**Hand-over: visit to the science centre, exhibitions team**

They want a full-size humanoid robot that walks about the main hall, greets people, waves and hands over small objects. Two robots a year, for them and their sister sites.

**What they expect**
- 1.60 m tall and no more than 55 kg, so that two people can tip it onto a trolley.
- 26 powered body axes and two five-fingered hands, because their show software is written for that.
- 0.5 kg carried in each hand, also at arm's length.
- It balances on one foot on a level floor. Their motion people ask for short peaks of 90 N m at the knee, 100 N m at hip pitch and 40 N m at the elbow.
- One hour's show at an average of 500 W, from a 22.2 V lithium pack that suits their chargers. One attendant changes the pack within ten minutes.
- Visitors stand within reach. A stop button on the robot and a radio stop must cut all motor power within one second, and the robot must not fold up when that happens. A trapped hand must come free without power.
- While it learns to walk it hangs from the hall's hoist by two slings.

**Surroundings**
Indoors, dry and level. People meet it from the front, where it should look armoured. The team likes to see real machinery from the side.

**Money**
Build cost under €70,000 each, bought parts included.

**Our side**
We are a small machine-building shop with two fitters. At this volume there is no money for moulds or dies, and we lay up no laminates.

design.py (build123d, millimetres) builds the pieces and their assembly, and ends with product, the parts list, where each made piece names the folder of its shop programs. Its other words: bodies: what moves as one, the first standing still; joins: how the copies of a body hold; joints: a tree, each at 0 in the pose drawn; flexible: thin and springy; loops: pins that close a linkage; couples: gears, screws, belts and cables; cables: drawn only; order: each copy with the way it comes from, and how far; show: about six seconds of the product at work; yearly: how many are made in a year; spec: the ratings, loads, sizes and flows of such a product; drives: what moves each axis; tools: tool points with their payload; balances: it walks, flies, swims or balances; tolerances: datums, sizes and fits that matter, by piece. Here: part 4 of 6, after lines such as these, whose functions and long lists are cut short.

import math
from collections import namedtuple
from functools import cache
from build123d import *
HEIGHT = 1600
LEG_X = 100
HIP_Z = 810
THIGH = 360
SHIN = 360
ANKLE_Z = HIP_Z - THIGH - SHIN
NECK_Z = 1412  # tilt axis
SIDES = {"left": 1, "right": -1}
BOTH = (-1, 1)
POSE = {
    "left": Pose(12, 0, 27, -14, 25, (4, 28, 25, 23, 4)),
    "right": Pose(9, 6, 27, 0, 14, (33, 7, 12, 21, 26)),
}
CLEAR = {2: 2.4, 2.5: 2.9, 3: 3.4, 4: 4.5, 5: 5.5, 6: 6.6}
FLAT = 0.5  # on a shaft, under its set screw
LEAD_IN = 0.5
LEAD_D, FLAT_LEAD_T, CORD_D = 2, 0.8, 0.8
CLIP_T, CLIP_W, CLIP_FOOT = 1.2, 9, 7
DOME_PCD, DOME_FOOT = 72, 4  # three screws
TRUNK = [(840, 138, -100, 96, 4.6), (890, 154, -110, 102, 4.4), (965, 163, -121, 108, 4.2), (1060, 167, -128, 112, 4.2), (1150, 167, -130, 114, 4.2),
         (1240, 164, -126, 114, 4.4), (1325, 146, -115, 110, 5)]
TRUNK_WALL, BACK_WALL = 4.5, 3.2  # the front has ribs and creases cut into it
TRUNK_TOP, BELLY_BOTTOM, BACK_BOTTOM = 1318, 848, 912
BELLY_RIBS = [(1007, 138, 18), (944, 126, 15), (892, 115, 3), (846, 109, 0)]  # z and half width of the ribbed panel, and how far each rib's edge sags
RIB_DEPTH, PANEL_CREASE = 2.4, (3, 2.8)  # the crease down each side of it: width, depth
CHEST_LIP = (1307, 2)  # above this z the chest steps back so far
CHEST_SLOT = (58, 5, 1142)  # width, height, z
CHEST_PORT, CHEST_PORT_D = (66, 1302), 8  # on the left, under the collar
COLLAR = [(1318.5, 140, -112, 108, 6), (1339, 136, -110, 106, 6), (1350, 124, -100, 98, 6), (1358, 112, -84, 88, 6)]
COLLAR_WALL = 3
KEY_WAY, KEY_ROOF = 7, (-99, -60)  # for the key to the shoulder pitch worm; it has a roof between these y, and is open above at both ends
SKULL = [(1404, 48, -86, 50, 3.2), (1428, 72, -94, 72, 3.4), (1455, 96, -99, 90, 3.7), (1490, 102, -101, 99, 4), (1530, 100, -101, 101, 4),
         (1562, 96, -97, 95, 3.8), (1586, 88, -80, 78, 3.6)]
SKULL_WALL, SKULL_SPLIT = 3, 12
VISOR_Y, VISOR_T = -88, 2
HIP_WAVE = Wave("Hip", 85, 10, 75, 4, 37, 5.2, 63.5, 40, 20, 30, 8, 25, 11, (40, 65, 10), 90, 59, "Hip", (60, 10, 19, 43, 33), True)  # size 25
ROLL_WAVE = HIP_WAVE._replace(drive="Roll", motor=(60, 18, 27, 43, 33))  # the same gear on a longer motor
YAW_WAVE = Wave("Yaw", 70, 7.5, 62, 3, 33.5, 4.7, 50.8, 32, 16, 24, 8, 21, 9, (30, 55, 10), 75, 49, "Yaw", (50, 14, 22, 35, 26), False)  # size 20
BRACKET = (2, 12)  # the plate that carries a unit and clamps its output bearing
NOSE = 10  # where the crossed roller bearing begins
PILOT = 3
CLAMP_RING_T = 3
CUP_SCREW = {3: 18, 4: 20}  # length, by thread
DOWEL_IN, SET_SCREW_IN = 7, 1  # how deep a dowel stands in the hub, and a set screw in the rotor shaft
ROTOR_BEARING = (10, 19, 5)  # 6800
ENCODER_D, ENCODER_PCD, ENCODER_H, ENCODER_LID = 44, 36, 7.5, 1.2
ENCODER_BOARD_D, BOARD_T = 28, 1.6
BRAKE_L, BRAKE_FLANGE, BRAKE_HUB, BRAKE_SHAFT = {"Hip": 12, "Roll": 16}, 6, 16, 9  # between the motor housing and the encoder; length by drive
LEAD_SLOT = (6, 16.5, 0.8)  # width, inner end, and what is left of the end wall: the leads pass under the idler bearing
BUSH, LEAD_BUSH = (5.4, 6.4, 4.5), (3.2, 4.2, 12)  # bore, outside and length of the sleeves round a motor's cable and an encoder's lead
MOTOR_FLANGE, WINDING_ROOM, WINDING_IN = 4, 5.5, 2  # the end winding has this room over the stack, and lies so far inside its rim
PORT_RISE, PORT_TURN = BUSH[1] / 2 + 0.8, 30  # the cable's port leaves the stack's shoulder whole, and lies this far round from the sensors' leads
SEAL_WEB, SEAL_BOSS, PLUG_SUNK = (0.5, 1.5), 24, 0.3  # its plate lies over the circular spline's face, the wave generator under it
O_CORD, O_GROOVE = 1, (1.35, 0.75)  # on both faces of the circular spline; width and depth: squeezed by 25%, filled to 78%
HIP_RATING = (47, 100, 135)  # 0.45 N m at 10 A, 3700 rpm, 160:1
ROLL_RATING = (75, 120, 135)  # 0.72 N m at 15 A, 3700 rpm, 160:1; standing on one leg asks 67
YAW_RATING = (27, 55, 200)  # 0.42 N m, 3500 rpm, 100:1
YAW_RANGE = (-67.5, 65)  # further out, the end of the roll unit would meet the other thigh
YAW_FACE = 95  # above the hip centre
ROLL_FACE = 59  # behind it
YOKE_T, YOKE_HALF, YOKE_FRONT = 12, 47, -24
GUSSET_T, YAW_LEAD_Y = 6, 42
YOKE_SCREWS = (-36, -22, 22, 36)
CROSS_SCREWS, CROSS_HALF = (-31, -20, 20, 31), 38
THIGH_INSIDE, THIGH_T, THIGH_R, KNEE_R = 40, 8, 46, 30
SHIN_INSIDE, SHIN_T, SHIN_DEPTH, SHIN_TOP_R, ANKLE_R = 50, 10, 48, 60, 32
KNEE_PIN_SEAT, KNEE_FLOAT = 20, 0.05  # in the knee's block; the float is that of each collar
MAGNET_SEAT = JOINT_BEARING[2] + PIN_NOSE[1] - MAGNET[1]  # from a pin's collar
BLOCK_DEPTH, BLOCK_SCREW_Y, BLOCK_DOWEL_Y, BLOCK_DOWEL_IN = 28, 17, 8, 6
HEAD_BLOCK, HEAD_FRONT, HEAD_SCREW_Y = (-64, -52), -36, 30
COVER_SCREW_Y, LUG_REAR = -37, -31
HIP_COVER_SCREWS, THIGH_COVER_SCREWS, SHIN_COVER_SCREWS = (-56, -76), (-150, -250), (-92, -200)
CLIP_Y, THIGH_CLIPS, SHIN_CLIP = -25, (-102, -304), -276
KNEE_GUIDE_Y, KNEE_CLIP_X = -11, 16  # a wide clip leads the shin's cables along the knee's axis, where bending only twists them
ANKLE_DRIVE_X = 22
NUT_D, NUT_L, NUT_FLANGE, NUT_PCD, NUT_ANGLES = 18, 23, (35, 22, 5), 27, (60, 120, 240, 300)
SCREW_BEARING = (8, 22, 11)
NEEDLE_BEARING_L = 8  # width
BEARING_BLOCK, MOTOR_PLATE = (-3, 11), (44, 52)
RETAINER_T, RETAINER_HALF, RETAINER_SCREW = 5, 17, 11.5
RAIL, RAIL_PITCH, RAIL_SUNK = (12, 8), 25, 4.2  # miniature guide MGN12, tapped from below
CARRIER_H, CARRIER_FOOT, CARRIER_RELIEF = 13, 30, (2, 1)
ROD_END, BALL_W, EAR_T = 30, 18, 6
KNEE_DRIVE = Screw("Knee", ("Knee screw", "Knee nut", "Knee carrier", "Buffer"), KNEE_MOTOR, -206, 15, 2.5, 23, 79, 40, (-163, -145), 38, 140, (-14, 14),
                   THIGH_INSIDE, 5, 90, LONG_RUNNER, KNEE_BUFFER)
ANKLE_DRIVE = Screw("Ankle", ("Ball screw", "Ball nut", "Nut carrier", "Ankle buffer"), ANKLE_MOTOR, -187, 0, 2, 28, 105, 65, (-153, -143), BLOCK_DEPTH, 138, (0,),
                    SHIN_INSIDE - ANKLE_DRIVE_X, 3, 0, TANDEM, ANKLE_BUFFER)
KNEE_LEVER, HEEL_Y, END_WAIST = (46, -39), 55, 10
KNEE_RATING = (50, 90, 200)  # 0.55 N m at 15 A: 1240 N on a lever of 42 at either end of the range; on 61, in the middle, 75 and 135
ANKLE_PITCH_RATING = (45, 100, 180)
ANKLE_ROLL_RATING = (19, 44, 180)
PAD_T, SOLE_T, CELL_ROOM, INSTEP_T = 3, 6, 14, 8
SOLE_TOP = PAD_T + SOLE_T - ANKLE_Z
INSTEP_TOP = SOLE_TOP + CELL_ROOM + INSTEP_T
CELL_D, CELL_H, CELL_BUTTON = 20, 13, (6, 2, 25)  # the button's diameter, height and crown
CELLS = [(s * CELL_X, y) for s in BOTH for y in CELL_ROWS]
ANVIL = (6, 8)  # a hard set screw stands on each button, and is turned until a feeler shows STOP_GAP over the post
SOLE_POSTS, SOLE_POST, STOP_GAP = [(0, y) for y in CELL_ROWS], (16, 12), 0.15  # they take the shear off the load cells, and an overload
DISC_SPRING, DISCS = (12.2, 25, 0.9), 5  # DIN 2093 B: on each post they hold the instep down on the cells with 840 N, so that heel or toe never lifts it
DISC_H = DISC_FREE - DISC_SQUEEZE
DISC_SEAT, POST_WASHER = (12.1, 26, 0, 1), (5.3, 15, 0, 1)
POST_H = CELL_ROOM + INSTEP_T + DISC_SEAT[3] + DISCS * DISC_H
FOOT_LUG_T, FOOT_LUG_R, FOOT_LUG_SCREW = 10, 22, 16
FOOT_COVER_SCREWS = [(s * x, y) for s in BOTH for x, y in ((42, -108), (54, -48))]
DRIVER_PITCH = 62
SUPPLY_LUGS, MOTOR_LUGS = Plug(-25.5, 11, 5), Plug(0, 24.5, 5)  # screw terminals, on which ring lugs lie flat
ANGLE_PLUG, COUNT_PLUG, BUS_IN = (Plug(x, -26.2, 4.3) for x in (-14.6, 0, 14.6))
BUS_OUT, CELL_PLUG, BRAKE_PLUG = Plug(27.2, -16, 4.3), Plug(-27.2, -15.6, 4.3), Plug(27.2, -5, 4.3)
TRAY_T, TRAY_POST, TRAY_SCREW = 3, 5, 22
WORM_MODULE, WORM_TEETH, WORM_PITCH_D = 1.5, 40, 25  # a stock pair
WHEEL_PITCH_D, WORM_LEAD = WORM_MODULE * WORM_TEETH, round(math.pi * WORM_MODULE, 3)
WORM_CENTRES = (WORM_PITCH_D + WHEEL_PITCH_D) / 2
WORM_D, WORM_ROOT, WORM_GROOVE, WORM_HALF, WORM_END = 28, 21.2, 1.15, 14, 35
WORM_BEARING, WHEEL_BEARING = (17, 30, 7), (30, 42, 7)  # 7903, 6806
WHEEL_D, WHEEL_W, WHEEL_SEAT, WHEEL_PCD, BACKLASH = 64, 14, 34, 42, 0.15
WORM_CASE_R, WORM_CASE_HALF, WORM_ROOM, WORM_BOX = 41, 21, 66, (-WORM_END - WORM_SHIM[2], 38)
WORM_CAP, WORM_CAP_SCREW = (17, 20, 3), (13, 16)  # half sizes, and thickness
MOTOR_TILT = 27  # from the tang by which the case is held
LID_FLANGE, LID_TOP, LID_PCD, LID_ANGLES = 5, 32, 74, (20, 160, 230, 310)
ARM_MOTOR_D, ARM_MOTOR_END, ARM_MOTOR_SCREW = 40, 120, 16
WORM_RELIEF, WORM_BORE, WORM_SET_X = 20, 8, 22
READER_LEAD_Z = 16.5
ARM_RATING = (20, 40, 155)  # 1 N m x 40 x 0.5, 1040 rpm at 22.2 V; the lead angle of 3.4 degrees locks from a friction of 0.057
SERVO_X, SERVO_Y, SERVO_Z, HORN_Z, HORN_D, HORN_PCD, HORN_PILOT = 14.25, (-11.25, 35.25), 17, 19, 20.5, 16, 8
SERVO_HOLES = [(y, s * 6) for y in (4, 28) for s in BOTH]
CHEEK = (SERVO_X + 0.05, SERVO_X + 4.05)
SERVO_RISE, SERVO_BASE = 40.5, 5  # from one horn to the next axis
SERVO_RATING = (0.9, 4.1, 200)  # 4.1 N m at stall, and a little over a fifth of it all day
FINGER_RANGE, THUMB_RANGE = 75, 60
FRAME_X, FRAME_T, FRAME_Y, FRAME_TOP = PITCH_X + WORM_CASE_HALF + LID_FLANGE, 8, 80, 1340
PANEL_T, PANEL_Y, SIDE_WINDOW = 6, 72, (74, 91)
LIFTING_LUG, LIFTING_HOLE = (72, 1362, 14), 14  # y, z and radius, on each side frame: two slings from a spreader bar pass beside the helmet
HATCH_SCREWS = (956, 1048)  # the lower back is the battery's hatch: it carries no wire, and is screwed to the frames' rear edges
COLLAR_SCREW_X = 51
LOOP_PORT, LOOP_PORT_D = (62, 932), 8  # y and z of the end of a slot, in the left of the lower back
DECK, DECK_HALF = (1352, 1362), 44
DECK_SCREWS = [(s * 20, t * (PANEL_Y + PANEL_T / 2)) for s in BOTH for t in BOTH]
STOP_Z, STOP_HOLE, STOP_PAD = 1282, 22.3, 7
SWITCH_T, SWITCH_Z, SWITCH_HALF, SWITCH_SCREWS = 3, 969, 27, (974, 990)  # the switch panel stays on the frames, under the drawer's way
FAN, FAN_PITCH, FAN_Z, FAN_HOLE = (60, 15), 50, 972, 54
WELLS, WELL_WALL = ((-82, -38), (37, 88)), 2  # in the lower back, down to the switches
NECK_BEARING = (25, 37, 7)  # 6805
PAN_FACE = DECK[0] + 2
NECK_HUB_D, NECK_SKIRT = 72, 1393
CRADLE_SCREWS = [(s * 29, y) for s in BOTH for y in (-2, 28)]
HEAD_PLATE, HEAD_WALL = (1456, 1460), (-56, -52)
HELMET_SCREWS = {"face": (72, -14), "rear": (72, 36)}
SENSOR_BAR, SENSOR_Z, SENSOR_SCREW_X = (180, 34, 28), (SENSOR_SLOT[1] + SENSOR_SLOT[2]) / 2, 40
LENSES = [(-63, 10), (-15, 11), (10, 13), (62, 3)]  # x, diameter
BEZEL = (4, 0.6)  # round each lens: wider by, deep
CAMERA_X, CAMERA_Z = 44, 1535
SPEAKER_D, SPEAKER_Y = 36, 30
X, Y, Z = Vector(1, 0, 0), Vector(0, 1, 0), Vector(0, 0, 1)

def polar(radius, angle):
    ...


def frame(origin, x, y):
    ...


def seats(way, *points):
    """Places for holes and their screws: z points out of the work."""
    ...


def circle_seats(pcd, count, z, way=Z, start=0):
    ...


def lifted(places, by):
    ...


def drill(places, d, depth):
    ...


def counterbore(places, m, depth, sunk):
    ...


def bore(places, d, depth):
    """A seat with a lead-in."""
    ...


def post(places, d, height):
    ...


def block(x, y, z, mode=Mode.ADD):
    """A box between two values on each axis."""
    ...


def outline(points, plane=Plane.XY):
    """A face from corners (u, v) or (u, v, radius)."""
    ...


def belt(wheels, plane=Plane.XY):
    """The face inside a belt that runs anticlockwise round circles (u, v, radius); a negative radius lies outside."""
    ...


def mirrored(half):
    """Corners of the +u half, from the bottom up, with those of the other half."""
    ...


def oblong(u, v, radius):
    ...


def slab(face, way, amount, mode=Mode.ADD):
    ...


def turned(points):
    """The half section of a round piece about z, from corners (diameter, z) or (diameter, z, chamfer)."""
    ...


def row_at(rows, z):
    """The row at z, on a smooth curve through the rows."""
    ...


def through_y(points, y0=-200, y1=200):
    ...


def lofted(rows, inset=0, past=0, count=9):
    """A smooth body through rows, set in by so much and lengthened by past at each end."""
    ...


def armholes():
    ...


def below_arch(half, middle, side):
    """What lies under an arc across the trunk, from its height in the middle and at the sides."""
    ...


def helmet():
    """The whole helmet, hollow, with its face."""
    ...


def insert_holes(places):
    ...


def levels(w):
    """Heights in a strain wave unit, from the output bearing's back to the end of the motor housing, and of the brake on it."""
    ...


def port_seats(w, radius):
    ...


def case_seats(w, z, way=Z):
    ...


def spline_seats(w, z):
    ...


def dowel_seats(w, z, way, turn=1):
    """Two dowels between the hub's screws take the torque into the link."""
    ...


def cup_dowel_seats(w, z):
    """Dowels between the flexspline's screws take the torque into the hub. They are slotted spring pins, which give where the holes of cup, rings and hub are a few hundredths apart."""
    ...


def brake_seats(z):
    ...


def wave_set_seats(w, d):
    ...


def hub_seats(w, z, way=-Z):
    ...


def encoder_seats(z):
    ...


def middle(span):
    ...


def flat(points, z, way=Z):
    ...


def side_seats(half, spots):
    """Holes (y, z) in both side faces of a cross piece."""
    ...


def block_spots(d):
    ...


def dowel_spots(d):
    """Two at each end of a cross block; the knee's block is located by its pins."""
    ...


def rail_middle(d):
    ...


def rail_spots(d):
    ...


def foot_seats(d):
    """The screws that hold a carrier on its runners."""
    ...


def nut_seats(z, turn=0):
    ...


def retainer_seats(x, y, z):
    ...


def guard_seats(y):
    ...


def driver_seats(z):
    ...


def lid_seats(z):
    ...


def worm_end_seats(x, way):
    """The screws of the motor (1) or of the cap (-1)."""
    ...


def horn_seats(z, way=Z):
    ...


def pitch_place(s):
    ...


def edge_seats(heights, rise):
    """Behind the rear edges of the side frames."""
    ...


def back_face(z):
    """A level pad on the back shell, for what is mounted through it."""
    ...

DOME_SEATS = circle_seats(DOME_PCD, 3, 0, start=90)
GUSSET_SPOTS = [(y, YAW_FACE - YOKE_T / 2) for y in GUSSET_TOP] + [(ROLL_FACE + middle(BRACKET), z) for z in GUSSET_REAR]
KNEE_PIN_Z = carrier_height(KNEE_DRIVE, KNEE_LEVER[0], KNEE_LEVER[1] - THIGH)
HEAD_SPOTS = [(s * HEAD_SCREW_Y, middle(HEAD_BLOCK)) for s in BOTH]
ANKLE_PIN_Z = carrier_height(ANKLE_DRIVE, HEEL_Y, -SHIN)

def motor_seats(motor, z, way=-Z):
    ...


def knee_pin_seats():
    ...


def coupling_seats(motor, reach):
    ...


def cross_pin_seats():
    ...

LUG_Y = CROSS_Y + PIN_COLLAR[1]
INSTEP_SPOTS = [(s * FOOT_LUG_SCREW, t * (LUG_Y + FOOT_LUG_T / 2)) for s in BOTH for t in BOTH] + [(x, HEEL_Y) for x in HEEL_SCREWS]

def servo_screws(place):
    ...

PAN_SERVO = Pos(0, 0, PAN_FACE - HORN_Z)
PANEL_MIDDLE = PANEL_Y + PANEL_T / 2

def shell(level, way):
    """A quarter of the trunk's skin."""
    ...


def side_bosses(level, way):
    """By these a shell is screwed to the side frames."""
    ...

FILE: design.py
@cache
def make_chest():
    width, height, z = CHEST_SLOT
    with BuildPart() as chest:
        shell("upper", -1)
        side_bosses("upper", -1)
        add(through_y(oblong((-200, 200), (CHEST_LIP[0], TRUNK_TOP + 5), 1), -200, -60) - lofted(TRUNK, CHEST_LIP[1]), mode=Mode.SUBTRACT)
        add(armholes(), mode=Mode.SUBTRACT)
        add(through_y(oblong((-width / 2, width / 2), (z - height / 2, z + height / 2), 2), -200, -100), mode=Mode.SUBTRACT)
        drill(seats(-Y, (CHEST_PORT[0], TRUNK[4][2], CHEST_PORT[1])), CHEST_PORT_D, 30)
    return chest.part


@cache
def make_belly():
    with BuildPart() as belly:
        shell("lower", -1)
        side_bosses("lower", -1)
        ribbed = through_y(mirrored([(half, z) for z, half, _ in reversed(BELLY_RIBS)]), -200, -60)
        for (top, wide, sag), (bottom, _, next_sag) in zip(BELLY_RIBS, BELLY_RIBS[1:]):
            foot = bottom - next_sag - 2
            leaning = lofted(TRUNK).rotate(Axis((0, row_at(TRUNK, foot)[2], foot), X), -math.degrees(RIB_DEPTH / (top - foot))).translate((0, 0.5, 0))
            rib = ribbed & below_arch(wide + 1, top - sag, top) & through_y(oblong((-200, 200), (foot, top + 1), 1))
            add(rib - leaning, mode=Mode.SUBTRACT)
        for s in BOTH:
            edge = [(s * (half + out), z) for out, ribs in ((-0.5, BELLY_RIBS), (PANEL_CREASE[0], BELLY_RIBS[::-1])) for z, half, _ in ribs]
            add(through_y(edge, -200, -60) - lofted(TRUNK, PANEL_CREASE[1]), mode=Mode.SUBTRACT)
        slab(outline([(-100, 830), (-66, BACK_BOTTOM, 12), (40, BACK_BOTTOM), (40, 830)], Plane.YZ.offset(-200)), X, 400, Mode.SUBTRACT)  # room for the hips
    return belly.part


@cache
def make_upper_back():
    with BuildPart() as back:
        shell("upper", 1)
        side_bosses("upper", 1)
        add(armholes(), mode=Mode.SUBTRACT)
        post(seats(-Y, (0, back_face(STOP_Z), STOP_Z)), 44, STOP_PAD)
        drill(seats(Y, (0, back_face(STOP_Z), STOP_Z)), STOP_HOLE, 10)
        for z in range(1150, 1211, 12):  # vents
            for s in BOTH:
                add(through_y(oblong((s * 14, s * 70), (z - 2.5, z + 2.5), 2), 80, 200), mode=Mode.SUBTRACT)
    return back.part


@cache
def make_lower_back():
    room, floor, mouth = lofted(TRUNK, BACK_WALL - 1.5), FRAME_Y + SWITCH_T + 0.5, FRAME_Y + SWITCH_T + FAN[1] + 2.5
    (port_y, port_z), port, tall = LOOP_PORT, LOOP_PORT_D / 2, SWITCH_HALF - WELL_WALL
    with BuildPart() as back:
        shell("lower", 1)
        block((-200, 200), (0, 200), (800, BACK_BOTTOM), Mode.SUBTRACT)
        add([room & (p * Solid.make_cylinder(6, 40)) for p in edge_seats(HATCH_SCREWS, 0)])
        counterbore(edge_seats(HATCH_SCREWS, 40), 4, 40, 36)
        slab(outline(oblong((-33, 33), (FAN_Z - 33, FAN_Z + 33), 5), Plane.XZ.offset(-mouth)), Y, back_face(FAN_Z) - mouth)
        for k in range(-3, 4):  # the fan's grille
            half = math.sqrt((FAN_HOLE / 2) ** 2 - (7.5 * k) ** 2)
            add(through_y(oblong((-half, half), (FAN_Z + 7.5 * k - 2.5, FAN_Z + 7.5 * k + 2.5), 2), 80, 200), mode=Mode.SUBTRACT)
        for left, right in WELLS:
            add(room & through_y(oblong((left - WELL_WALL, right + WELL_WALL), (SWITCH_Z - SWITCH_HALF, SWITCH_Z + SWITCH_HALF), 10), floor, 200))
            add(through_y(oblong((left, right), (SWITCH_Z - tall, SWITCH_Z + tall), 10 - WELL_WALL), FRAME_Y, 200), mode=Mode.SUBTRACT)
        slab(belt([(0, port_z, port), (port_y, port_z, port)], Plane.YZ.offset(TRUNK[3][1])), -X, 30, Mode.SUBTRACT)
    return back.part


def collar(way):
    """The black top of the trunk, in front of the neck or behind it."""
    top, screws = COLLAR[-1][0], flat([(s * COLLAR_SCREW_X, way * PANEL_MIDDLE) for s in BOTH], FRAME_TOP)
    with BuildPart() as part:
        add(lofted(COLLAR, count=5))
        with BuildPart(mode=Mode.SUBTRACT):
            add(lofted([(z - 2 * (z > COLLAR[1][0]), *rest) for z, *rest in COLLAR], COLLAR_WALL + 1, 0.5, 5))
            block((-200, 200), (-200, 200), (top - COLLAR_WALL, top + 9), Mode.SUBTRACT)
        add(armholes(), mode=Mode.SUBTRACT)
        block((-200, 200), (-50, 200) if way < 0 else (-200, 68), (1300, 1400), Mode.SUBTRACT)
        post(screws, 11, top - FRAME_TOP - 1)
        block((-DECK_HALF - 0.5, DECK_HALF + 0.5), (-PANEL_Y - PANEL_T - 0.5, PANEL_Y + PANEL_T + 0.5), (1300, 1400), Mode.SUBTRACT)
        for s in BOTH if way > 0 else ():
            drill([pitch_place(s) * Rot(0, 0, MOTOR_TILT) * p for p in seats(X, (ARM_MOTOR_END, WORM_CENTRES, 0))], ARM_MOTOR_D + 3, ARM_MOTOR_END)
            block((s * (FRAME_X - 0.5), s * 200), (0, LIFTING_LUG[0] + LIFTING_LUG[2] + 1), (1300, 1400), Mode.SUBTRACT)  # the lifting lug
        for s in BOTH if way < 0 else ():  # the key's way to the worm
            worm = pitch_place(s) * Rot(0, 0, MOTOR_TILT)
            drill([worm * p for p in seats(X, (WORM_BOX[0], WORM_CENTRES, 0))], KEY_WAY, 100)
            with BuildPart(mode=Mode.SUBTRACT):
                with Locations(worm * Pos(WORM_BOX[0], WORM_CENTRES)):
                    Box(100, KEY_WAY, KEY_WAY - 1, align=(Align.MAX, Align.MIN, Align.CENTER))
                block((-200, 200), KEY_ROOF, (1300, 1400), Mode.SUBTRACT)
        counterbore(lifted(screws, 20), 3, 20, 16)
    return part.part


@cache
def make_front_collar():
    return collar(-1)


@cache
def make_rear_collar():
    return collar(1)


# ======== Neck and head

@cache
def make_neck_deck():
    with BuildPart() as deck:
        slab(outline(oblong((-DECK_HALF, DECK_HALF), (-PANEL_Y - PANEL_T - 0.2, PANEL_Y + PANEL_T + 0.2), 3), Plane.XY.offset(DECK[0])), Z, DECK[1] - DECK[0])
        bore(flat([(0, 0)], DECK[1]), NECK_BEARING[1], DECK[1] - PAN_FACE)
        drill(flat([(0, 0)], DECK[1]), NECK_BEARING[1] - 3, 10)
        drill(flat(DECK_SCREWS, DECK[1]), CLEAR[3], 10)
        drill(flat(CRADLE_SCREWS, DECK[1]), 3, 10)
        drill(flat([(0, 54)], DECK[1]), 16, 10)  # the head's trunk
    return deck.part


@cache
def make_neck_cradle():
    floor = PAN_FACE - 2 * HORN_Z - 1
    with BuildPart() as cradle:
        block((-CHEEK[1], CHEEK[1]), (-8, 34), (floor - 3, DECK[0]))
        block((-34, 34), (-8, 34), (DECK[0] - 4, DECK[0]))
        block((-CHEEK[0], CHEEK[0]), (-8, 34), (floor, DECK[0]), Mode.SUBTRACT)
        drill(servo_screws(PAN_SERVO), CLEAR[2.5], 4)
        drill(flat(CRADLE_SCREWS, DECK[0]), CLEAR[3], 4)
    return cradle.part


@cache
def make_neck_hub():
    """z = 0 is the pan servo's horn."""
    journal, width, floor, top = NECK_BEARING[0], NECK_BEARING[2], NECK_Z - SERVO_RISE - PAN_FACE, NECK_SKIRT - PAN_FACE
    with BuildPart() as hub:
        revolve(turned([(HORN_PILOT, 0), (journal, 0, LEAD_IN), (journal, width), (journal + 3, width), (journal + 3, width + 2), (NECK_HUB_D, width + 2, 1),
                        (NECK_HUB_D, top, 1), (NECK_HUB_D - 6, top), (NECK_HUB_D - 6, floor), (HORN_PILOT, floor)]), Axis.Z)
        drill(horn_seats(floor), CLEAR[2], floor)
        drill([p for s in BOTH for p in seats(s * Y, *[(x, s * NECK_HUB_D / 2, NECK_Z - PAN_FACE - y) for y, x in SERVO_HOLES[2:]])], 6.5, 6)  # way in for the tilt servo's screws
    return hub.part


def tilt_seats():
    return [Pos(0, 0, NECK_Z) * plate_frame(s, 0) * p for s in BOTH for p in horn_seats(HORN_Z + 4)]


def helmet_seats(half):
    x, y = HELMET_SCREWS[half]
    return flat([(s * x, y) for s in BOTH], HEAD_PLATE[1], -Z)


def sensor_seats(y):
    return seats(Y, *[(s * SENSOR_SCREW_X, y, SENSOR_Z) for s in BOTH])


def camera_seats(x, y):
    return seats(Y, *[(x + s * 9, y, CAMERA_Z + s * 9) for s in BOTH])


@cache
def make_head_yoke():
    with BuildPart() as yoke:
        slab(outline(mirrored([(58, HEAD_WALL[0]), (58, -30, 4), (80, -22, 4), (80, 52, 8)]), Plane.XY.offset(HEAD_PLATE[0])), Z, HEAD_PLATE[1] - HEAD_PLATE[0])
        block((-58, 58), HEAD_WALL, (HEAD_PLATE[0], CAMERA_Z + 15))
        for s in BOTH:
            slab(belt([(0, NECK_Z, 12), (9, HEAD_PLATE[0] + 1, 0), (-34, HEAD_PLATE[0] + 1, 0)], Plane.YZ.offset(s * HORN_Z)), s * X, 4)
            slab(outline([(HEAD_WALL[1], HEAD_PLATE[1]), (-10, HEAD_PLATE[1]), (HEAD_WALL[1], 1530)], Plane.YZ.offset(s * 22)), s * X, 3)
            slab(outline([(-50, NECK_Z - 16), (-40, NECK_Z - 16), (-40, HEAD_PLATE[0]), (-50, HEAD_PLATE[0])], Plane.YZ.offset(s * 36)), s * X, 4)
        slab(outline([(47, -38), (44, -56, 12), (0, -64, 120), (-44, -56, 12), (-47, -38), (-36, -38), (-36, -52), (36, -52), (36, -38)],
                     Plane.XY.offset(NECK_Z - 18)), Z, 12.5)  # throat guard
        block((-38, 38), (-56, -49), (NECK_Z - 8, NECK_Z + 12))
        drill(tilt_seats(), CLEAR[2], 4)
        drill(lifted(helmet_seats("face") + helmet_seats("rear"), 4), CLEAR[3], 4)
        drill(sensor_seats(HEAD_WALL[1]), CLEAR[3], 4)
        drill([p for s in BOTH for p in camera_seats(s * CAMERA_X, HEAD_WALL[1])], CLEAR[2], 4)
        drill(seats(Y, (0, HEAD_WALL[1], 1470)), 9.8, 4)  # microphone
        drill(seats(Y, (0, HEAD_WALL[1], SENSOR_Z), *[(s * CAMERA_X, HEAD_WALL[1], CAMERA_Z) for s in BOTH]), 10, 4)  # leads
        drill(flat([(0, SPEAKER_Y)], HEAD_PLATE[1]), SPEAKER_D - 4, 4)
        drill(flat([(44, 20)], HEAD_PLATE[1]), 16, 4)
    return yoke.part


def helmet_half(half, way):
    x, y = HELMET_SCREWS[half]
    room = lofted(SKULL, SKULL_WALL - 1)
    with BuildPart() as part:
        add(helmet())
        block((-150, 150), (SKULL_SPLIT + way * 0.3, way * 150), (1380, HEIGHT + 10), Mode.INTERSECT)
        add([room & Solid.make_box(40, 12, 10, Plane((min(s * (x - 6), s * (x + 34)), y - 6, HEAD_PLATE[1]))) for s in BOTH])
        insert_holes(helmet_seats(half))
    return part.part


@cache
def make_face_shell():
    return helmet_half("face", -1)


@cache
def make_rear_helmet():
    return helmet_half("rear", 1)


@cache
def make_visor():
    with BuildPart() as visor:
        slab(outline(oblong((-74, 74), (-13, 13), 4)), Z, VISOR_T)
    return visor.part


@cache
def make_sensor_bar():
    width, depth, height = SENSOR_BAR
    with BuildPart() as bar:
        slab(outline([(-width / 2, -depth, 16), (width / 2, -depth, 16), (width / 2, 0, 2), (-width / 2, 0, 2)], Plane.XY.offset(-height / 2)), Z, height)
        for x, d in LENSES:
            drill(seats(-Y, (x, -depth, 0)), d, 4)
            drill(seats(-Y, (x, -depth, 0)), d + BEZEL[0], BEZEL[1])
        block((LENSES[0][0], LENSES[-1][0]), (4 - depth, 5 - depth), (-1, 1), Mode.SUBTRACT)
        drill(seats(Y, *[(s * SENSOR_SCREW_X, 0, 0) for s in BOTH]), 3, 8)
    return bar.part


@cache
def make_sensor_optics():
    depth = SENSOR_BAR[1]
    with BuildPart() as optics:
        for x, d in LENSES:
            post(seats(-Y, (x, 4 - depth, 0)), d, 3.4)
        block((LENSES[0][0], LENSES[-1][0]), (4 - depth, 5 - depth), (-1, 1))
    return optics.part


@cache
def make_camera():
    with BuildPart() as camera:
        block((-12, 12), (-7, 0), (-12, 12))
        post(seats(-Y, (0, -7, 0)), 14, 14)
        drill([Pos(0, 0, -CAMERA_Z) * p for p in camera_seats(0, 0)], 2, 5.5)
    return camera.part


@cache
def make_speaker():
    with BuildPart() as speaker:
        revolve(turned([(0, 2.5), (14, 2.5), (SPEAKER_D - 5, 0), (SPEAKER_D, 0), (SPEAKER_D, 2), (20, 4), (20, 6.5), (0, 6.5)]), Axis.Z)
    return speaker.part


# ======== Putting it together: every copy, body, join, joint, cable and step is entered as it is fitted

PLACES, BODIES, FRAMES = {}, {"torso": []}, {"torso": ("torso", Location())}
JOINS, JOINTS, LOOPS, COUPLES, DRIVES, TOOLS, CABLES = [], [], [], [], [], [], []


def point(place, p=(0, 0, 0)):
    return [round(v, 4) for v in (place * Pos(*p)).position]


def heading(place, way):
    return [round(v, 6) for v in (place * Pos(*Vector(way).normalized())).position - place.position]


class Moves(tuple):
    """A way in that turns a corner: straight moves, from the piece's place outward."""


class Bench:
    """A sub-assembly that is built in its own frame; 'way' is the side that a piece comes from."""

    def __init__(self, name, at=Location()):
        self.name, self.at, self.steps = name, at, []

    def copy(self, piece, body, place=Location()):
        PLACES.setdefault(piece, []).append(self.at * place)
        name = f"{piece}-{len(PLACES[piece])}"
        BODIES.setdefault(body, []).append(name)
        return name

    def step(self, names, way=None, travel=60, **more):
        if isinstance(way, Moves):
            more["path"] = [[round(v * move.length, 3) for v in heading(self.at, move)] for move in way]
        elif way is not None:
            more.update({"from": heading(self.at, way), "travel": travel})
        self.steps.append({"put": names, **more})

    def put(self, piece, body, place=Location(), way=None, travel=60, **joins):
        name = self.copy(piece, body, place)
        self.step([name], way, travel)
        JOINS.extend([name, other, kind] for kind, other in joins.items())
        return name

    def unit(self, parts, place, way=None, travel=60):
        """The parts (piece, body) of one bought unit."""
        names = [self.copy(piece, body, place) for piece, body in parts]
        self.step(names, way, travel)
        return names

    def bearing(self, kind, inner, outer, place, way, travel=40):
        return self.unit([(f"{kind} inner ring", inner), (f"{kind} outer ring", outer)], place, way, travel)

    def fasten(self, piece, body, places, travel=30):
        """Screws, pins or inserts, each along its own z."""
        names, by_way = [], {}
        for place in places:
            names.append(self.copy(piece, body, place))
            by_way.setdefault(tuple(round(v, 5) + 0 for v in heading(place, Z)), []).append(names[-1])
        for way, group in by_way.items():
            self.step(group, way, travel)
        return names

    def inserts(self, host, body, places):
        JOINS.extend([name, host, "press"] for name in self.fasten("Insert M3", body, places, 6))  # knurled, and melted in

    def add(self, other, way=None, travel=150):
        self.steps.append({"group": other.name, "steps": other.steps})
        self.step([f"@{other.name}"], way, travel)

    def aside(self, name, place=Location()):
        return Bench(name, self.at * place)

    def cable(self, d, body, *points):
        lay(d, [(body, point(self.at, p)) for p in points])

    def mark(self, name, body=None, place=Location()):
        """Names the frame of a link, or of something on it, for the harness."""
        FRAMES[name] = (body or name, self.at * place)

    def clip(self, name, body, d, at, out, toward_eye, along):
        """A P-clip on the face that looks 'out'; the cable passes its eye 'along'."""
        place = Location(Plane(at, x_dir=toward_eye, z_dir=out))
        self.put(f"Cable clip {d}", body, place, out, 15)
        self.fasten("Button screw M3x8", body, [place * Pos(0, 0, 2 * CLIP_T)], 15)
        self.mark(name, body, frame(point(place, (d / 2 + CLIP_FOOT, 0, d / 2 + CLIP_T + 0.2)), out, along))

    def joint(self, name, kind, on, moves, at, axis, span=None, **more):
        JOINTS.append({"name": name, "type": kind, "on": on, "moves": moves, "at": point(self.at, at), "axis": heading(self.at, axis),
                       **({"range": list(span)} if span else {}), **more})


def lay(d, way, finish="black rubber"):
    """A cable on a smooth curve through (body, point)."""
    points = [Vector(p) for _, p in way]
    chords = [(b - a) / (b - a).length ** 2 for a, b in zip(points, points[1:])]  # the shorter one leads, so a cable runs straight through its clips
    heads = [(a + b).normalized() for a, b in zip(chords[:1] + chords, chords + chords[-1:])]
    CABLES.append({"d": d, "finish": finish, "through": [[body, list(p), [round(v, 3) for v in head]] for (body, p), head in zip(way, heads)]})


def press(a, b):
    JOINS.append([a, b, "press"])


def glue(a, b):
    JOINS.append([a, b, "glue"])


def drive(joint, by, rating, brake=False, **more):
    DRIVES.append({"joint": joint, "by": list(by), "rated": rating[0], "peak": rating[1], "speed": rating[2], "brake": brake, **more})


def copies(piece, shape):
    return [place * shape for place in PLACES[piece]]


def fit_dome(bench, body, place):
    bench.put("Dome", body, place, heading(place, Z), 40)
    bench.fasten("Button screw M3x8", body, [place * p for p in lifted(DOME_SEATS, DOME_FOOT)])


def fit_encoder(bench, body, place):
    """A cap with its board, 1 mm over the diametral magnet on a shaft's end."""
    sensor = bench.aside(f"encoder {len(PLACES.get('Encoder cap', [])) + 1}", place)
    cap = sensor.put("Encoder cap", body)
    sensor.put("Encoder board", body, Pos(0, 0, ENCODER_H - ENCODER_LID) * Rot(0, 180, 0), -Z, 15, glue=cap)
    bench.add(sensor, heading(place, Z), 20)
    bench.fasten("Button screw M3x10", body, [place * p for p in encoder_seats(4)])


def lay_unit_leads(unit, w, fixed, turn, x, y):
    """The encoders' and the brake's leads run outside the housing, and join the motor's cable where it leaves its bush."""
    z, rim, nose, slot = levels(w), w.motor[0] / 2 + 2.5, w.roller[0] / 2, LEAD_SLOT[1] + LEAD_SLOT[0] / 2
    if w is HIP_WAVE:
        way = [(slot, z.end - 3), (slot + 0.6, z.wall + 3.4), (slot + 5, z.wall + 1.9), (rim + 1, z.wall + 1.8)]
    else:
        way = [(ENCODER_D / 2 + 4.5, z.end - 2), (max(rim + 1, 26), z.wall + 5)]
    out = [(slot - 3, z.tip + 2.6), (slot, z.tip - 3)] if w is HIP_WAVE else [(ENCODER_D / 2 - 1, z.tip + 2.5)]
    for u, start in [(-1.1 * w.brake, [(11.5, z.tip + 3.2), *out]), *[(1.1, [(slot - 1.5, z.tip - 4)])] * w.brake]:
        unit.cable(LEAD_D, fixed, *[point(Rot(0, 0, PORT_TURN), (u, *p)) for p in start + way],
                   (*polar(rim + 5.5 - u, 90 + 0.6 * PORT_TURN), z.wall), (-2.5, rim + 3.5 - u, z.port))
    reader = [(x, nose + 7, 3), (x, nose + 9, 1.2), (x, nose + 12, 1), (x, y - 4, 1), (x, y, 4), (x, y, 20), (x, y - 1, z.top)]
    unit.cable(FLAT_LEAD_T, fixed, *[point(Rot(0, 0, turn), p) for p in reader], point(Rot(0, 0, 0.7 * turn), (x, w.case / 2 - 1, z.top + 9)),
               (0, rim + 3.5, z.port - 1.5))

def fit_wave_unit(bench, w, joint, fixed, moving, place, carrier, ratio, span, rating, axis, lead, output=None, **more):
    """Builds a strain wave unit, with grease in its sealed gear room, screws it to the plate that carries it, and enters its joint."""
    z, n, m, rotor, unit = levels(w), w.name, w.drive, f"{joint} rotor", bench.aside(f"{joint} unit", place)
    output = output or Location()
    housing = unit.put(f"{n} gear housing", fixed)
    inner, outer = unit.bearing(f"{n} output bearing", moving, fixed, Pos(0, 0, NOSE), -Z)
    press(outer, housing)
    hub = unit.put(f"{n} output hub", moving, output, -Z, press=inner)
    for seat in dowel_seats(w, DOWEL_IN, -Z):
        unit.put(f"Dowel {w.m}", moving, output * seat, -Z, 20, press=hub)
    unit.put(f"{n} clamp ring", moving, output * Pos(0, 0, z.bearing), Z)
    cup = unit.put(f"{n} flexspline", moving, output, Z)
    unit.put(f"{n} clamp ring", moving, output * Pos(0, 0, z.boss), Z)
    for seat in cup_dowel_seats(w, z.bearing - DOWEL_IN):
        unit.put(f"Cup dowel {w.m}", moving, output * seat, Z, 20, press=hub)
    unit.fasten(f"Cap screw M{w.m}x{CUP_SCREW[w.m]}", moving, [output * p for p in hub_seats(w, z.boss + CLAMP_RING_T, Z)], 60)
    unit.put(f"{n} O-ring", fixed, Pos(0, 0, z.spline - O_GROOVE[1] / 2), Z, 20)
    unit.put(f"{n} circular spline", fixed, Location(), Z)

    motor = unit.aside(f"{joint} motor", Rot(0, 0, PORT_TURN))
    spindle = motor.aside(f"{joint} spindle")
    shaft = spindle.put(f"{m} rotor shaft", rotor)
    magnets = spindle.put(f"{m} rotor", rotor, Location(), -Z, glue=shaft)
    spindle.put("Encoder magnet", rotor, Pos(0, 0, z.tip), Z, 10, glue=shaft)
    case = motor.put(f"{m} motor housing", fixed)
    stator = motor.put(f"{m} stator", fixed, Location(), -Z, glue=case)
    bush, = motor.fasten("Cable bush", fixed, port_seats(w, (w.motor[0] - WINDING_IN) / 2), 15)  # it reaches in over the edge of the stack
    glue(bush, case)
    # The shaft goes into the first bearing against a sleeve through the empty second seat; the second is pressed by both rings, with the shaft's end on the anvil
    for height, way in ((z.wall, -Z), (z.end - ROTOR_BEARING[2], Z)):
        inner, outer = motor.bearing("Rotor bearing", rotor, fixed, Pos(0, 0, height), way, 60)
        press(outer, case)
        press(inner, shaft)
        if height == z.wall:
            motor.add(spindle, -Z, 80)
    motor.put("Circlip", rotor, Pos(0, 0, z.end), Z, 10 + z.tip - z.end, snap=shaft)
    if w.brake:
        _, brake_hub = motor.unit([(f"{m} brake body", fixed), (f"{m} brake hub", rotor)], Pos(0, 0, z.end), Z, 30)
        glue(brake_hub, shaft)
        motor.fasten("Cap screw M3x12", fixed, brake_seats(z.end + BRAKE_FLANGE))
    wall = motor.aside(f"{joint} seal", Pos(0, 0, z.top))
    plate = wall.put(f"{n} seal plate", fixed, glue=case)
    wall.put("Grease seal", fixed, Pos(0, 0, SEAL_WEB[1]), Z, 10, press=plate)
    motor.add(wall, -Z, 30)
    motor.put(f"{n} O-ring", fixed, Pos(0, 0, z.top + O_GROOVE[1] / 2), -Z, 30)
    plug = motor.put(f"{n} wave generator", rotor, Location(), -Z)
    motor.fasten(f"Set screw M{w.m}x6", rotor, wave_set_seats(w, w.shaft + 2 * (6 - SET_SCREW_IN)), 40)
    unit.add(motor, Z, 60)
    unit.fasten(f"Cap screw M{w.m}x{4 * w.m + 6}", fixed, spline_seats(w, z.top + MOTOR_FLANGE), 60)
    fit_encoder(unit, fixed, Pos(0, 0, z.tip) * Rot(0, 0, PORT_TURN))

    bench.add(unit, heading(place, Z), 130)
    bench.fasten(f"Cap screw M{w.m}x12", fixed, [place * p for p in case_seats(w, BRACKET[0] + w.m + 0.5, -Z)])
    disc, reader = bench.unit([(f"{n} angle ring", moving), (f"{n} angle reader", fixed)], place, heading(place, -Z), 30)
    glue(disc, hub)
    glue(reader, carrier)
    lay_unit_leads(unit, w, fixed, *lead)
    unit.mark(f"{joint} winding", fixed, Pos(0, w.motor[0] / 2 - WINDING_IN, z.port))
    unit.joint(joint, "hinge", fixed, moving, (0, 0, NOSE), axis, span, **more)
    unit.joint(rotor, "hinge", fixed, rotor, (0, 0, z.wall), axis)
    COUPLES.append({"follows": rotor, "drive": joint, "ratio": -ratio, "between": [plug, cup], "unit": True})
    drive(joint, (stator, magnets), rating, w.brake)
    return case


def link_drivers(bench, body, place, pitch):
    """Supply and bus, from one driver to the next."""
    top, (x, y, height) = TRAY_T + TRAY_POST + BOARD_T, SUPPLY_LUGS
    over = [(x, y + pitch / 2, height), (x + 3, y + pitch / 2 - 16, height + 4), (x + 3, y - pitch / 2 + 16, height + 4), (x, y - pitch / 2, height)]
    bench.cable(5, body, *[point(place, (u, v, top + w)) for u, v, w in over])
    x, y, height = BUS_OUT
    over = [(x, y + pitch / 2, height), (x - 2, y + pitch / 2 - 7, height + 7), (x - 7, y - pitch / 2 + 10, height + 8), (BUS_IN.x, BUS_IN.y - pitch / 2, height)]
    bench.cable(LEAD_D, body, *[point(place, (u, v, top + w)) for u, v, w in over])


def fit_drivers(bench, body, place, motors, screw="Button screw M3x10"):
    """A tray with the drivers of two motors, the lower one first; z of the place points away from what carries it."""
    way = heading(place, Z)
    bench.put("Driver tray", body, place, way, 40)
    bench.fasten(screw, body, [place * p for p in flat([(0, s * TRAY_SCREW) for s in BOTH], TRAY_T)])
    for s, motor in zip(BOTH, motors):
        board = place * Pos(0, s * DRIVER_PITCH / 2, TRAY_T + TRAY_POST)
        bench.mark(f"{motor} driver", body, board * Pos(0, 0, BOARD_T))
        bench.put("Driver board", body, board, way, 40)
        bench.fasten("Board screw", body, [board * p for p in driver_seats(BOARD_T)])
    link_drivers(bench, body, place, DRIVER_PITCH)


def build_carriage(bench, d, link, body, wall, rise):
    """A carrier on its runners, with their rails, which lie against the side plate at 'wall'."""
    carriage, turn = bench.aside(f"{body} carriage"), Rot(0, 180 * (wall < 0), 0)
    carriage.put(d.pieces[2], body, Pos(0, 0, rise) * turn)
    for y in d.rails:
        foot = Pos(wall * d.wall, y - d.y)
        carriage.step([carriage.copy(f"{d.name} rail", link, foot * Pos(0, 0, rail_middle(d)) * turn),
                       *[carriage.copy(f"{d.name} runner", body, foot * Pos(0, 0, rise + z) * turn) for z in d.runner.places]], wall * X, 20)
    carriage.fasten(f"Countersunk screw M3x{d.foot + 3}", body, [Pos(0, 0, rise) * turn * p for p in foot_seats(d)], 50)
    return carriage


def fit_screw_drives(bench, link, kind, d, drives, pin_z, way):
    """The cross blocks of a thigh or shin with their screws (name, x, side of the rails) and motors, laid on one side plate from 'way'."""
    core, motor = bench.aside(f"{link} screws", Pos(0, 0, d.z)), d.motor
    seat_block = core.put(f"{kind} bearing block", link)
    rise, screws, motors = pin_z - d.z, [], []
    flange = rise + CARRIER_H / 2 + NUT_FLANGE[2]
    for name, x, wall in drives:
        spindle, carrier, here = f"{name} screw", f"{name} nut", Pos(x, d.y)
        inner, outer = core.bearing("Screw bearing", spindle, link, here, Z)
        press(outer, seat_block)
        core.put(d.pieces[3], link, here * Pos(0, 0, BEARING_BLOCK[0] - d.buffer[2]), -Z, 20, glue=seat_block)
        rider = core.aside(f"{name} ball screw", here)
        screw, nut = rider.copy(d.pieces[0], spindle), rider.copy(d.pieces[1], carrier, Pos(0, 0, rise) * Rot(0, 0, d.turn))
        rider.step([screw, nut])
        rider.add(build_carriage(rider, d, link, carrier, wall, rise), -Z, 120)
        rider.fasten("Button screw M4x12", carrier, nut_seats(flange, d.turn), 160)
        core.add(rider, -Z, 60)
        core.put("Screw lock nut", spindle, here * Pos(0, 0, SCREW_BEARING[2]), Z, 30)
        core.put("Bearing retainer", link, here * Pos(0, 0, BEARING_BLOCK[1]), Z, 30)
        core.fasten("Button screw M4x12", link, retainer_seats(x, d.y, BEARING_BLOCK[1] + RETAINER_T))
        core.put(f"{motor.name} coupling", spindle, here, Z, 30)
        core.joint(spindle, "hinge", link, spindle, (x, d.y, 0), Z)
        travel = (d.end[1] + d.buffer[2] - (flange - NUT_FLANGE[2] - NUT_L), BEARING_BLOCK[0] - d.buffer[2] - (flange + 2.2))
        core.joint(carrier, "slide", link, carrier, (x, d.y, rise), Z, travel)
        COUPLES.append({"follows": spindle, "drive": carrier, "ratio": -360 / d.lead, "between": [screw, nut], "unit": True})
        screws.append((spindle, here))
    head = core.aside(f"{link} motors")
    head.put(f"{kind} motor plate", link)
    for spindle, here in screws:
        motors.append(head.unit([(f"{motor.name} motor case", link), (f"{motor.name} motor shaft", spindle)], here, Z))
        head.fasten(f"Button screw M{motor.m}x12", link, [here * p for p in motor_seats(motor, MOTOR_PLATE[0])])
    core.add(head, Z, 40)
    for spindle, here in screws:
        core.fasten("Set screw M4x5", spindle, [here * p for p in coupling_seats(motor, lambda shaft: shaft / 2 - FLAT + 5)])
    tail = core.aside(f"{link} screw ends")
    end = tail.put(f"{kind} end block", link)
    for _, here in screws:
        cup, _ = tail.unit([("Needle bearing cup", link), ("Needle bearing needles", link)], here * Pos(0, 0, d.end[1] - NEEDLE_BEARING_L - 1), Z, 20)
        press(cup, end)
        tail.put(d.pieces[3], link, here * Pos(0, 0, d.end[1]), Z, 20, glue=end)
    pins = tail.fasten("Knee pin", link, knee_pin_seats()) if d is KNEE_DRIVE else []
    for pin in pins:
        press(pin, end)
    if d is KNEE_DRIVE:
        tail.clip(f"{link} end clip", link, 12, (0, KNEE_GUIDE_Y, d.end[0]), -Z, Y, -way)
    core.add(tail, -Z, 30)
    bench.add(core, way, 130)
    return motors, pins


def fit_dowels(cheek, link, plate, d):
    for spot in dowel_spots(d):
        cheek.put("Dowel 4", link, Pos(*spot, -BLOCK_DOWEL_IN), -Z, 15, press=plate)


def screw_plate(bench, link, d, t, outside, lengths, rails=True):
    """The screws of the side plate at t: into the cross blocks, then into the rails, which have lined themselves up with the ball screw."""
    bench.fasten(f"Countersunk screw M4x{lengths[0]}", link, seats(t * X, *[(t * outside, y, z) for y, z in block_spots(d)]))
    if rails:
        bench.fasten(f"Cap screw M4x{lengths[1]}", link, seats(t * X, *[(t * (outside - RAIL_SUNK), y, z) for y, z in rail_spots(d)]))


def fit_rod(bench, name, d, x, top, foot, link, side):
    """A ball-ended rod from a nut carrier to the pin at 'foot' (y, z) on another link; both pins go in from 'side'."""
    body, upper, lower, out = f"{name} rod", Vector(x, d.y + d.reach, top), Vector(x, *foot), side * X
    rod, cheek = bench.aside(body, Location(Plane(lower, x_dir=X, z_dir=upper - lower))), out * (BALL_W / 2 + EAR_T)
    rod.put(f"{d.name} rod", body, Pos(0, 0, (d.rod - d.stud) / 2))
    for end, holder, way in ((Location(), link, -Z), (Pos(0, 0, d.rod) * Rot(180, 0, 0), f"{name} nut", Z)):
        rod.put("Rod lock nut", body, end * Pos(0, 0, ROD_END), way, 30)
        rod.unit([("Rod end", body), ("Rod end ball", holder)], end, way, 30)
    bench.add(rod, Y, 60)
    bench.fasten("Cap screw M6x30", f"{name} nut", seats(out, upper + cheek), 90)
    bench.fasten(f"Cap screw M6x{35 if d is KNEE_DRIVE else 30}", link, seats(out, lower + cheek), 90)
    if d is KNEE_DRIVE:
        bench.fasten("Rod lock nut", link, seats(-out, lower - cheek), 12)
    bench.joint(body, "ball", f"{name} nut", body, upper, lower - upper, (-20, 20))
    LOOPS.append({"between": [body, link], "at": point(bench.at, lower), "type": "ball"})


def fit_cover(bench, piece, link, inside, thickness, screws):
    spots, cover = [(COVER_SCREW_Y, z) for z in screws], bench.aside(f"{link} {piece.lower()}")
    cover.inserts(cover.put(piece, link), link, side_seats(inside, spots))
    bench.add(cover, -Y, 60)
    bench.fasten(f"Button screw M3x{12 if thickness == THIGH_T else 16}", link, side_seats(inside + thickness, spots))


def fit_guard(bench, piece, link, d):
    bench.put(piece, link, Pos(0, 0, d.z), Y, 40)
    bench.fasten("Button screw M3x10", link, [Pos(0, 0, d.z) * p for p in guard_seats(d.back + 4)])


def tray_place(d):
    return frame((0, -BLOCK_DEPTH, d.z + middle(BEARING_BLOCK) + TRAY_SCREW), X, Z)


def plate_frame(s, inside):
    return frame((s * inside, 0, 0), s * Y, Z)


def build_foot(bench, side):
    foot, cross, body = bench.aside(f"{side} foot", Pos(0, 0, -SHIN)), f"{side} ankle cross", f"{side} foot"
    centre = foot.put("Ankle cross", cross)
    pins = foot.fasten("Trunnion pin", cross, cross_pin_seats())
    for pin in pins:
        press(pin, centre)
    for s, pin in zip(BOTH, pins[2:]):
        lug = foot.aside(f"{side} {'front' if s < 0 else 'rear'} lug", frame((0, s * LUG_Y, 0), -s * X, Z))
        eye = lug.put("Foot lug", body)
        inner, outer = lug.bearing("Joint bearing", cross, body, Location(), -Z)
        press(outer, eye)
        press(inner, pin)
        foot.add(lug, s * Y, 30)
    foot.put("Encoder magnet", cross, frame((0, -LUG_Y - MAGNET_SEAT, 0), X, Z), -Y, 20, glue=pins[2])
    fit_encoder(foot, body, frame((0, -LUG_Y - FOOT_LUG_T, 0), X, Z))
    foot.put("Instep", body, Location(), -Z)
    foot.put("Heel block", body, frame((0, HEEL_Y, 0), X, Z), Z)
    foot.fasten("Countersunk screw M5x20", body, flat(INSTEP_SPOTS, INSTEP_TOP - INSTEP_T, -Z))
    foot.fasten("Set screw M6x8", body, flat(CELLS, SOLE_TOP + CELL_H + ANVIL[1]))
    tread = foot.aside(f"{side} sole")
    sole = tread.put("Sole", body, Pos(0, 0, SOLE_TOP - SOLE_T))
    tread.fasten("Sole post", body, flat(SOLE_POSTS, SOLE_TOP))
    tread.fasten("Countersunk screw M5x16", body, flat(SOLE_POSTS, SOLE_TOP - SOLE_T, -Z))
    tread.fasten("Load cell", body, flat(CELLS, SOLE_TOP))
    tread.fasten("Countersunk screw M4x10", body, flat(CELLS, SOLE_TOP - SOLE_T, -Z))
    foot.add(tread, -Z, 60)
    foot.fasten("Disc seat", body, flat(SOLE_POSTS, INSTEP_TOP), 15)
    for k in range(DISCS):  # every other one upside down
        foot.step([foot.copy("Disc spring", body, p) for p in flat(SOLE_POSTS, INSTEP_TOP + DISC_SEAT[3] + (k + k % 2) * DISC_H, -Z if k % 2 else Z)], Z, 15)
    foot.fasten("Post washer", body, flat(SOLE_POSTS, SOLE_TOP + POST_H), 15)
    foot.fasten("Button screw M5x10", body, flat(SOLE_POSTS, SOLE_TOP + POST_H + POST_WASHER[3]))
    cover = foot.aside(f"{side} foot cover")
    cover.inserts(cover.put("Foot cover", body), body, flat(FOOT_COVER_SCREWS, SOLE_TOP, -Z))
    foot.add(cover, -Y, 100)
    foot.fasten("Countersunk screw M3x10", body, flat(FOOT_COVER_SCREWS, SOLE_TOP - SOLE_T, -Z))
    foot.put("Sole pad", body, Pos(0, 0, -ANKLE_Z), -Z, 20, glue=sole)
    return foot, pins[:2]


def build_leg(robot, side, s):
    yoke, cross, thigh, shin, ankle = (f"{side} {part}" for part in ("hip yoke", "hip cross", "thigh", "shin", "ankle cross"))
    leg, out = robot.aside(f"{side} leg", Pos(s * LEG_X, 0, HIP_Z)), s * X

    # Hip yaw, roll and pitch. Positive: toes out, leg out, leg forward. For the whole of yaw and roll the other leg stands aside
    other = next(name for name in SIDES if name != side)
    astride = {f"{other} hip roll": 15}
    yaw, roll, pitch = Pos(0, 0, YAW_FACE), frame((0, ROLL_FACE, 0), -X, Z), frame((-s * THIGH_INSIDE, 0, 0), Y, s * Z)
    mount = leg.put("Yaw mount", "torso", yaw)
    fit_wave_unit(leg, YAW_WAVE, f"{side} hip yaw", "torso", yoke, yaw, mount, 100, YAW_RANGE, YAW_RATING, s * Z,
                  (0, -s * 5, YAW_LEAD_Y), after={**astride, f"{other} hip yaw": -35})
    leg.put("Hip yoke", yoke, yaw, -Z)
    leg.fasten("Cap screw M3x18", yoke, [yaw * p for p in hub_seats(YAW_WAVE, 3.5 - YOKE_T)])
    bracket = leg.put("Roll bracket", yoke, roll, Y)
    leg.fasten("Cap screw M5x20", yoke, seats(Y, *[(x, ROLL_FACE + BRACKET[1], YAW_FACE - YOKE_T / 2) for x in YOKE_SCREWS]))
    fit_wave_unit(leg, ROLL_WAVE, f"{side} hip roll", yoke, cross, roll, bracket, 160, (-10, 20), ROLL_RATING, -s * Z, (0, 0, 55), after=astride)
    leg.put("Cross back", cross, roll * Rot(0, 0, 180 * (s > 0)), -Y)
    leg.fasten("Cap screw M4x16", cross, [roll * p for p in hub_seats(HIP_WAVE, 4.5 - YOKE_T)])
    bracket = leg.put("Cross ring", cross, pitch, -out)
    leg.fasten("Cap screw M5x16", cross, [pitch * p for p in flat([(ROLL_FACE - YOKE_T / 2, v) for v in CROSS_SCREWS], BRACKET[0] + 4, -Z)])
    for t in BOTH:
        leg.put("Hip gusset", yoke, frame((t * YOKE_HALF - GUSSET_T * (t < 0), 0, 0), Y, Z), t * X)
    leg.fasten("Button screw M4x16", yoke, side_seats(YOKE_HALF + GUSSET_T, GUSSET_SPOTS))
    motor = fit_wave_unit(leg, HIP_WAVE, f"{side} hip pitch", cross, thigh, pitch * Rot(0, 0, 180 * (s < 0)), bracket, 160, (-20, 50), HIP_RATING, -s * Z,
                          (0, 0, 49))

    # Thigh: the inner plate on the hip's output, the knee drive, then the outer plate on its idler bearing
    for t, kind in ((-s, "Inner"), (s, "Outer")):
        cheek = leg.aside(f"{side} {kind.lower()} thigh plate", plate_frame(t, THIGH_INSIDE))
        plate = cheek.put(f"{kind} thigh plate", thigh)
        fit_dowels(cheek, thigh, plate, KNEE_DRIVE)
        cheek.clip(f"{side} {kind.lower()} thigh clip", thigh, 8 if t == s else 12, (t * CLIP_Y, THIGH_CLIPS[t == s], 0), -Z, -t * X, -Y)
        if t == s:
            inner, outer = cheek.bearing("Idler bearing", cross, thigh, Location(), -Z)
            press(outer, plate)
            press(inner, motor)
        leg.add(cheek, t * X, 60)
        if t != s:
            leg.fasten("Button screw M4x16", thigh, [pitch * p for p in hub_seats(HIP_WAVE, -THIGH_T)])
            (knee_motor,), knee_pins = fit_screw_drives(leg, thigh, "Thigh", KNEE_DRIVE, [(f"{side} knee", 0, t)], KNEE_PIN_Z, out)
        screw_plate(leg, thigh, KNEE_DRIVE, t, THIGH_INSIDE + THIGH_T, (16, 10), rails=t != s)
    fit_drivers(leg, thigh, tray_place(KNEE_DRIVE), (f"{side} knee", f"{side} hip pitch"))
    fit_cover(leg, "Hip cover", thigh, THIGH_INSIDE, THIGH_T, HIP_COVER_SCREWS)
    fit_cover(leg, "Thigh cover", thigh, THIGH_INSIDE, THIGH_T, THIGH_COVER_SCREWS)
    fit_dome(leg, thigh, plate_frame(s, THIGH_INSIDE + THIGH_T))

    # Shin: built on its inner plate with the foot, hung on the knee, and closed by the outer plate
    knee = Pos(0, 0, -THIGH)
    lower = leg.aside(f"{side} lower leg", knee)
    rest = leg.aside(f"{side} shin", knee)
    rest.steps = leg.steps
    foot, ankle_pins = build_foot(lower, side)
    ankles = [(f"{side} {name} ankle", u * ANKLE_DRIVE_X, u) for name, u in (("inner", -s), ("outer", s))]
    for t, bench in ((-s, lower), (s, rest)):
        cheek = lower.aside(f"{side} {'outer' if t == s else 'inner'} shin plate", plate_frame(t, SHIN_INSIDE))
        plate = cheek.put("Shin plate", shin)
        fit_dowels(cheek, shin, plate, ANKLE_DRIVE)
        for z, holder, pin in ((0, thigh, knee_pins[t > 0]), (-SHIN, ankle, ankle_pins[t > 0])):
            inner, outer = cheek.bearing("Joint bearing", holder, shin, Pos(0, z), -Z)
            press(outer, plate)
            press(inner, pin)
        if t != s:
            cheek.clip(f"{side} shin clip", shin, 8, (t * CLIP_Y, SHIN_CLIP, 0), -Z, -t * X, Y)
        bench.add(cheek, t * X if t == s else None, 40)
        if t != s:
            ankle_motors, _ = fit_screw_drives(lower, shin, "Shin", ANKLE_DRIVE, ankles, ANKLE_PIN_Z, out)
            lower.put("Knee lever", shin, Location(), Z, 40)
        screw_plate(bench, shin, ANKLE_DRIVE, t, SHIN_INSIDE + SHIN_T, (20, 12))
        bench.fasten("Countersunk screw M5x20", shin, seats(t * X, *[(t * (SHIN_INSIDE + SHIN_T), y, z) for y, z in HEAD_SPOTS]))
        if t != s:
            lower.add(foot, out, 150)
            leg.add(lower, -out, 150)
            fit_rod(rest, f"{side} knee", KNEE_DRIVE, 0, KNEE_PIN_Z + THIGH, KNEE_LEVER, shin, s)
    for name, x, u in ankles:
        fit_rod(rest, name, ANKLE_DRIVE, x, ANKLE_PIN_Z, (HEEL_Y, -SHIN), f"{side} foot", u)
    for z, holder, pin, play in ((0, thigh, knee_pins[s > 0], KNEE_FLOAT), (-SHIN, ankle, ankle_pins[s > 0], 0)):
        rest.put("Encoder magnet", holder, plate_frame(s, SHIN_INSIDE + MAGNET_SEAT - play) * Pos(0, z), out, 20, glue=pin)
        fit_encoder(rest, shin, plate_frame(s, SHIN_INSIDE + SHIN_T) * Pos(0, z) * Rot(0, 0, -s * 90))
    fit_drivers(rest, shin, tray_place(ANKLE_DRIVE), (f"{side} outer ankle", f"{side} inner ankle"))
    rest.clip(f"{side} knee clip", shin, 8, (-s * KNEE_CLIP_X, HEAD_FRONT, middle(HEAD_BLOCK)), -Y, -out, -Z)
    fit_cover(rest, "Shin cover", shin, SHIN_INSIDE, SHIN_T, SHIN_COVER_SCREWS)
    fit_guard(leg, "Thigh guard", thigh, KNEE_DRIVE)
    fit_guard(rest, "Shin guard", shin, ANKLE_DRIVE)

    # Positive: knee bent, toes up, outer edge up
    rest.joint(f"{side} knee", "hinge", thigh, shin, (0, 0, 0), X, (0, 88))
    rest.joint(f"{side} ankle pitch", "hinge", shin, ankle, (0, 0, -SHIN), -X, (-20, 25))
    rest.joint(f"{side} ankle roll", "hinge", ankle, f"{side} foot", (0, 0, -SHIN), -s * Y, (-22.5, 22.5))
    drive(f"{side} knee", knee_motor, KNEE_RATING, True)
    drive(f"{side} ankle pitch", ankle_motors[0], ANKLE_PITCH_RATING, True, **{"with": f"{side} ankle roll"})
    drive(f"{side} ankle roll", ankle_motors[1], ANKLE_ROLL_RATING, True, **{"with": f"{side} ankle pitch"})
    for link, drop in ((yoke, 0), (cross, 0), (thigh, 0), (shin, THIGH), (f"{side} foot", THIGH + SHIN)):
        leg.mark(link, place=Pos(0, 0, -drop))
    return leg


def build_worm_unit(bench, joint, fixed, moving, place, hole_way, axis, span, open_lid=0):
    """A worm unit whose tang lies along x of the place. hole_way points to one of the driven link's screws; the lid on the side open_lid gets its screws later."""
    unit, worm_body = bench.aside(f"{joint} unit", place * Rot(0, 0, MOTOR_TILT)), f"{joint} worm"
    u, v, _ = heading(unit.at.inverse(), hole_way)
    link = round(math.degrees(math.atan2(v, u)))
    turn = Rot(0, 0, next(a for a in range(link, link + 180, 60) if a % (360 // WORM_TEETH) == 0))  # screws and teeth both in line
    along = frame((0, WORM_CENTRES, 0), -Z, Y)
    case = unit.put("Worm case", fixed)
    axle = unit.aside(f"{joint} wheel", turn)
    shaft = axle.put("Wheel shaft", moving)
    wheel = axle.put("Worm wheel", moving, Location(), Z)
    axle.fasten("Cap screw M4x20", moving, circle_seats(WHEEL_PCD, 4, WHEEL_W / 2))
    unit.add(axle, Z, 80)
    worm = unit.copy("Worm", worm_body, along)
    unit.step([worm], X, 80, lead=WORM_LEAD, at=point(unit.at * along))
    for s in BOTH:
        inner, outer = unit.bearing("Worm bearing", worm_body, fixed, along * Pos(0, 0, s * (WORM_END - WORM_BEARING[2] / 2) - WORM_BEARING[2] / 2), s * X)
        press(inner, worm)
        press(outer, case)
    unit.put("Worm shim", fixed, frame((-WORM_END, WORM_CENTRES, 0), Z, Y), -X, 20)
    unit.put("Worm cap", fixed, frame((WORM_BOX[0], WORM_CENTRES, 0), Z, Y), -X, 20)
    unit.fasten("Button screw M3x8", fixed, worm_end_seats(WORM_BOX[0] - WORM_CAP[2], -1))
    motor = unit.unit([("Arm motor case", fixed), ("Arm motor shaft", worm_body)], along, X, 40)
    unit.fasten("Cap screw M3x10", fixed, worm_end_seats(WORM_BOX[1] + 5, 1), 100)
    top = WORM_CENTRES + WORM_CASE_HALF
    unit.fasten("Set screw M4x6", worm_body, seats(Y, (WORM_SET_X, WORM_CENTRES + 9, 0)))
    unit.fasten("Set screw M5x6", fixed, seats(Y, (WORM_SET_X, top, 0)))  # shuts the grease hole
    unit.put("Lead bush", fixed, seats(Y, (0, top - LEAD_BUSH[2] - 4, READER_LEAD_Z))[0], Y, 30, glue=case)
    for s in BOTH:
        cover = unit.aside(f"{joint} {'upper' if s > 0 else 'lower'} lid", Rot(0, 180 * (s < 0), 0))
        lid = cover.put("Worm lid", fixed)
        inner, outer = cover.bearing("Wheel bearing", moving, fixed, Pos(0, 0, LID_TOP - 2 - WHEEL_BEARING[2]), -Z)
        press(outer, lid)
        press(inner, shaft)
        if s > 0:
            disc, reader = cover.unit([("Arm angle ring", moving), ("Arm angle reader", fixed)], Location(), -Z, 20)
            glue(disc, shaft)
            glue(reader, lid)
        unit.add(cover, s * Z, 40)
        if s != open_lid:
            unit.fasten("Button screw M4x12", fixed, [Rot(0, 180 * (s < 0), 0) * p for p in lid_seats(WORM_CASE_HALF + LID_FLANGE)])
    unit.cable(LEAD_D, fixed, (0, 26, WORM_CASE_HALF - PILOT), (0, 31, READER_LEAD_Z), (0, 40, READER_LEAD_Z), (0, top - 4, READER_LEAD_Z),
               (0, top, READER_LEAD_Z), (7, top + 5, 14), (WORM_BOX[1], top + 1.6, 8), (64, top + 0.6, 2), (ARM_MOTOR_END - 10, top - 0.4, 0))
    sense = round(Vector(heading(unit.at, Z)).dot(Vector(axis)))
    unit.joint(joint, "hinge", fixed, moving, (0, 0, 0), sense * Z, span)
    unit.joint(worm_body, "hinge", fixed, worm_body, (0, WORM_CENTRES, 0), X)
    COUPLES.append({"follows": worm_body, "drive": joint, "ratio": sense * WORM_TEETH, "between": [worm, wheel]})
    drive(joint, motor, ARM_RATING)
    return unit


def fit_servo(bench, joint, fixed, moving, place, turn, way, axis, span):
    """A bus servo between two cheeks, its horn turned by so much."""
    case, horn = bench.copy("Bus servo case", fixed, place), bench.copy("Bus servo horn", moving, place * Rot(0, 0, turn))
    bench.step([case, horn], way, 60)
    bench.fasten("Cap screw M2.5x8", fixed, servo_screws(place))
    bench.joint(joint, "hinge", fixed, moving, point(place), heading(place, axis), span)
    drive(joint, (case, horn), SERVO_RATING)


def digit_range(side, k):
    curl = POSE[side].curls[k]
    return -curl, (FINGER_RANGE if k else THUMB_RANGE) - curl
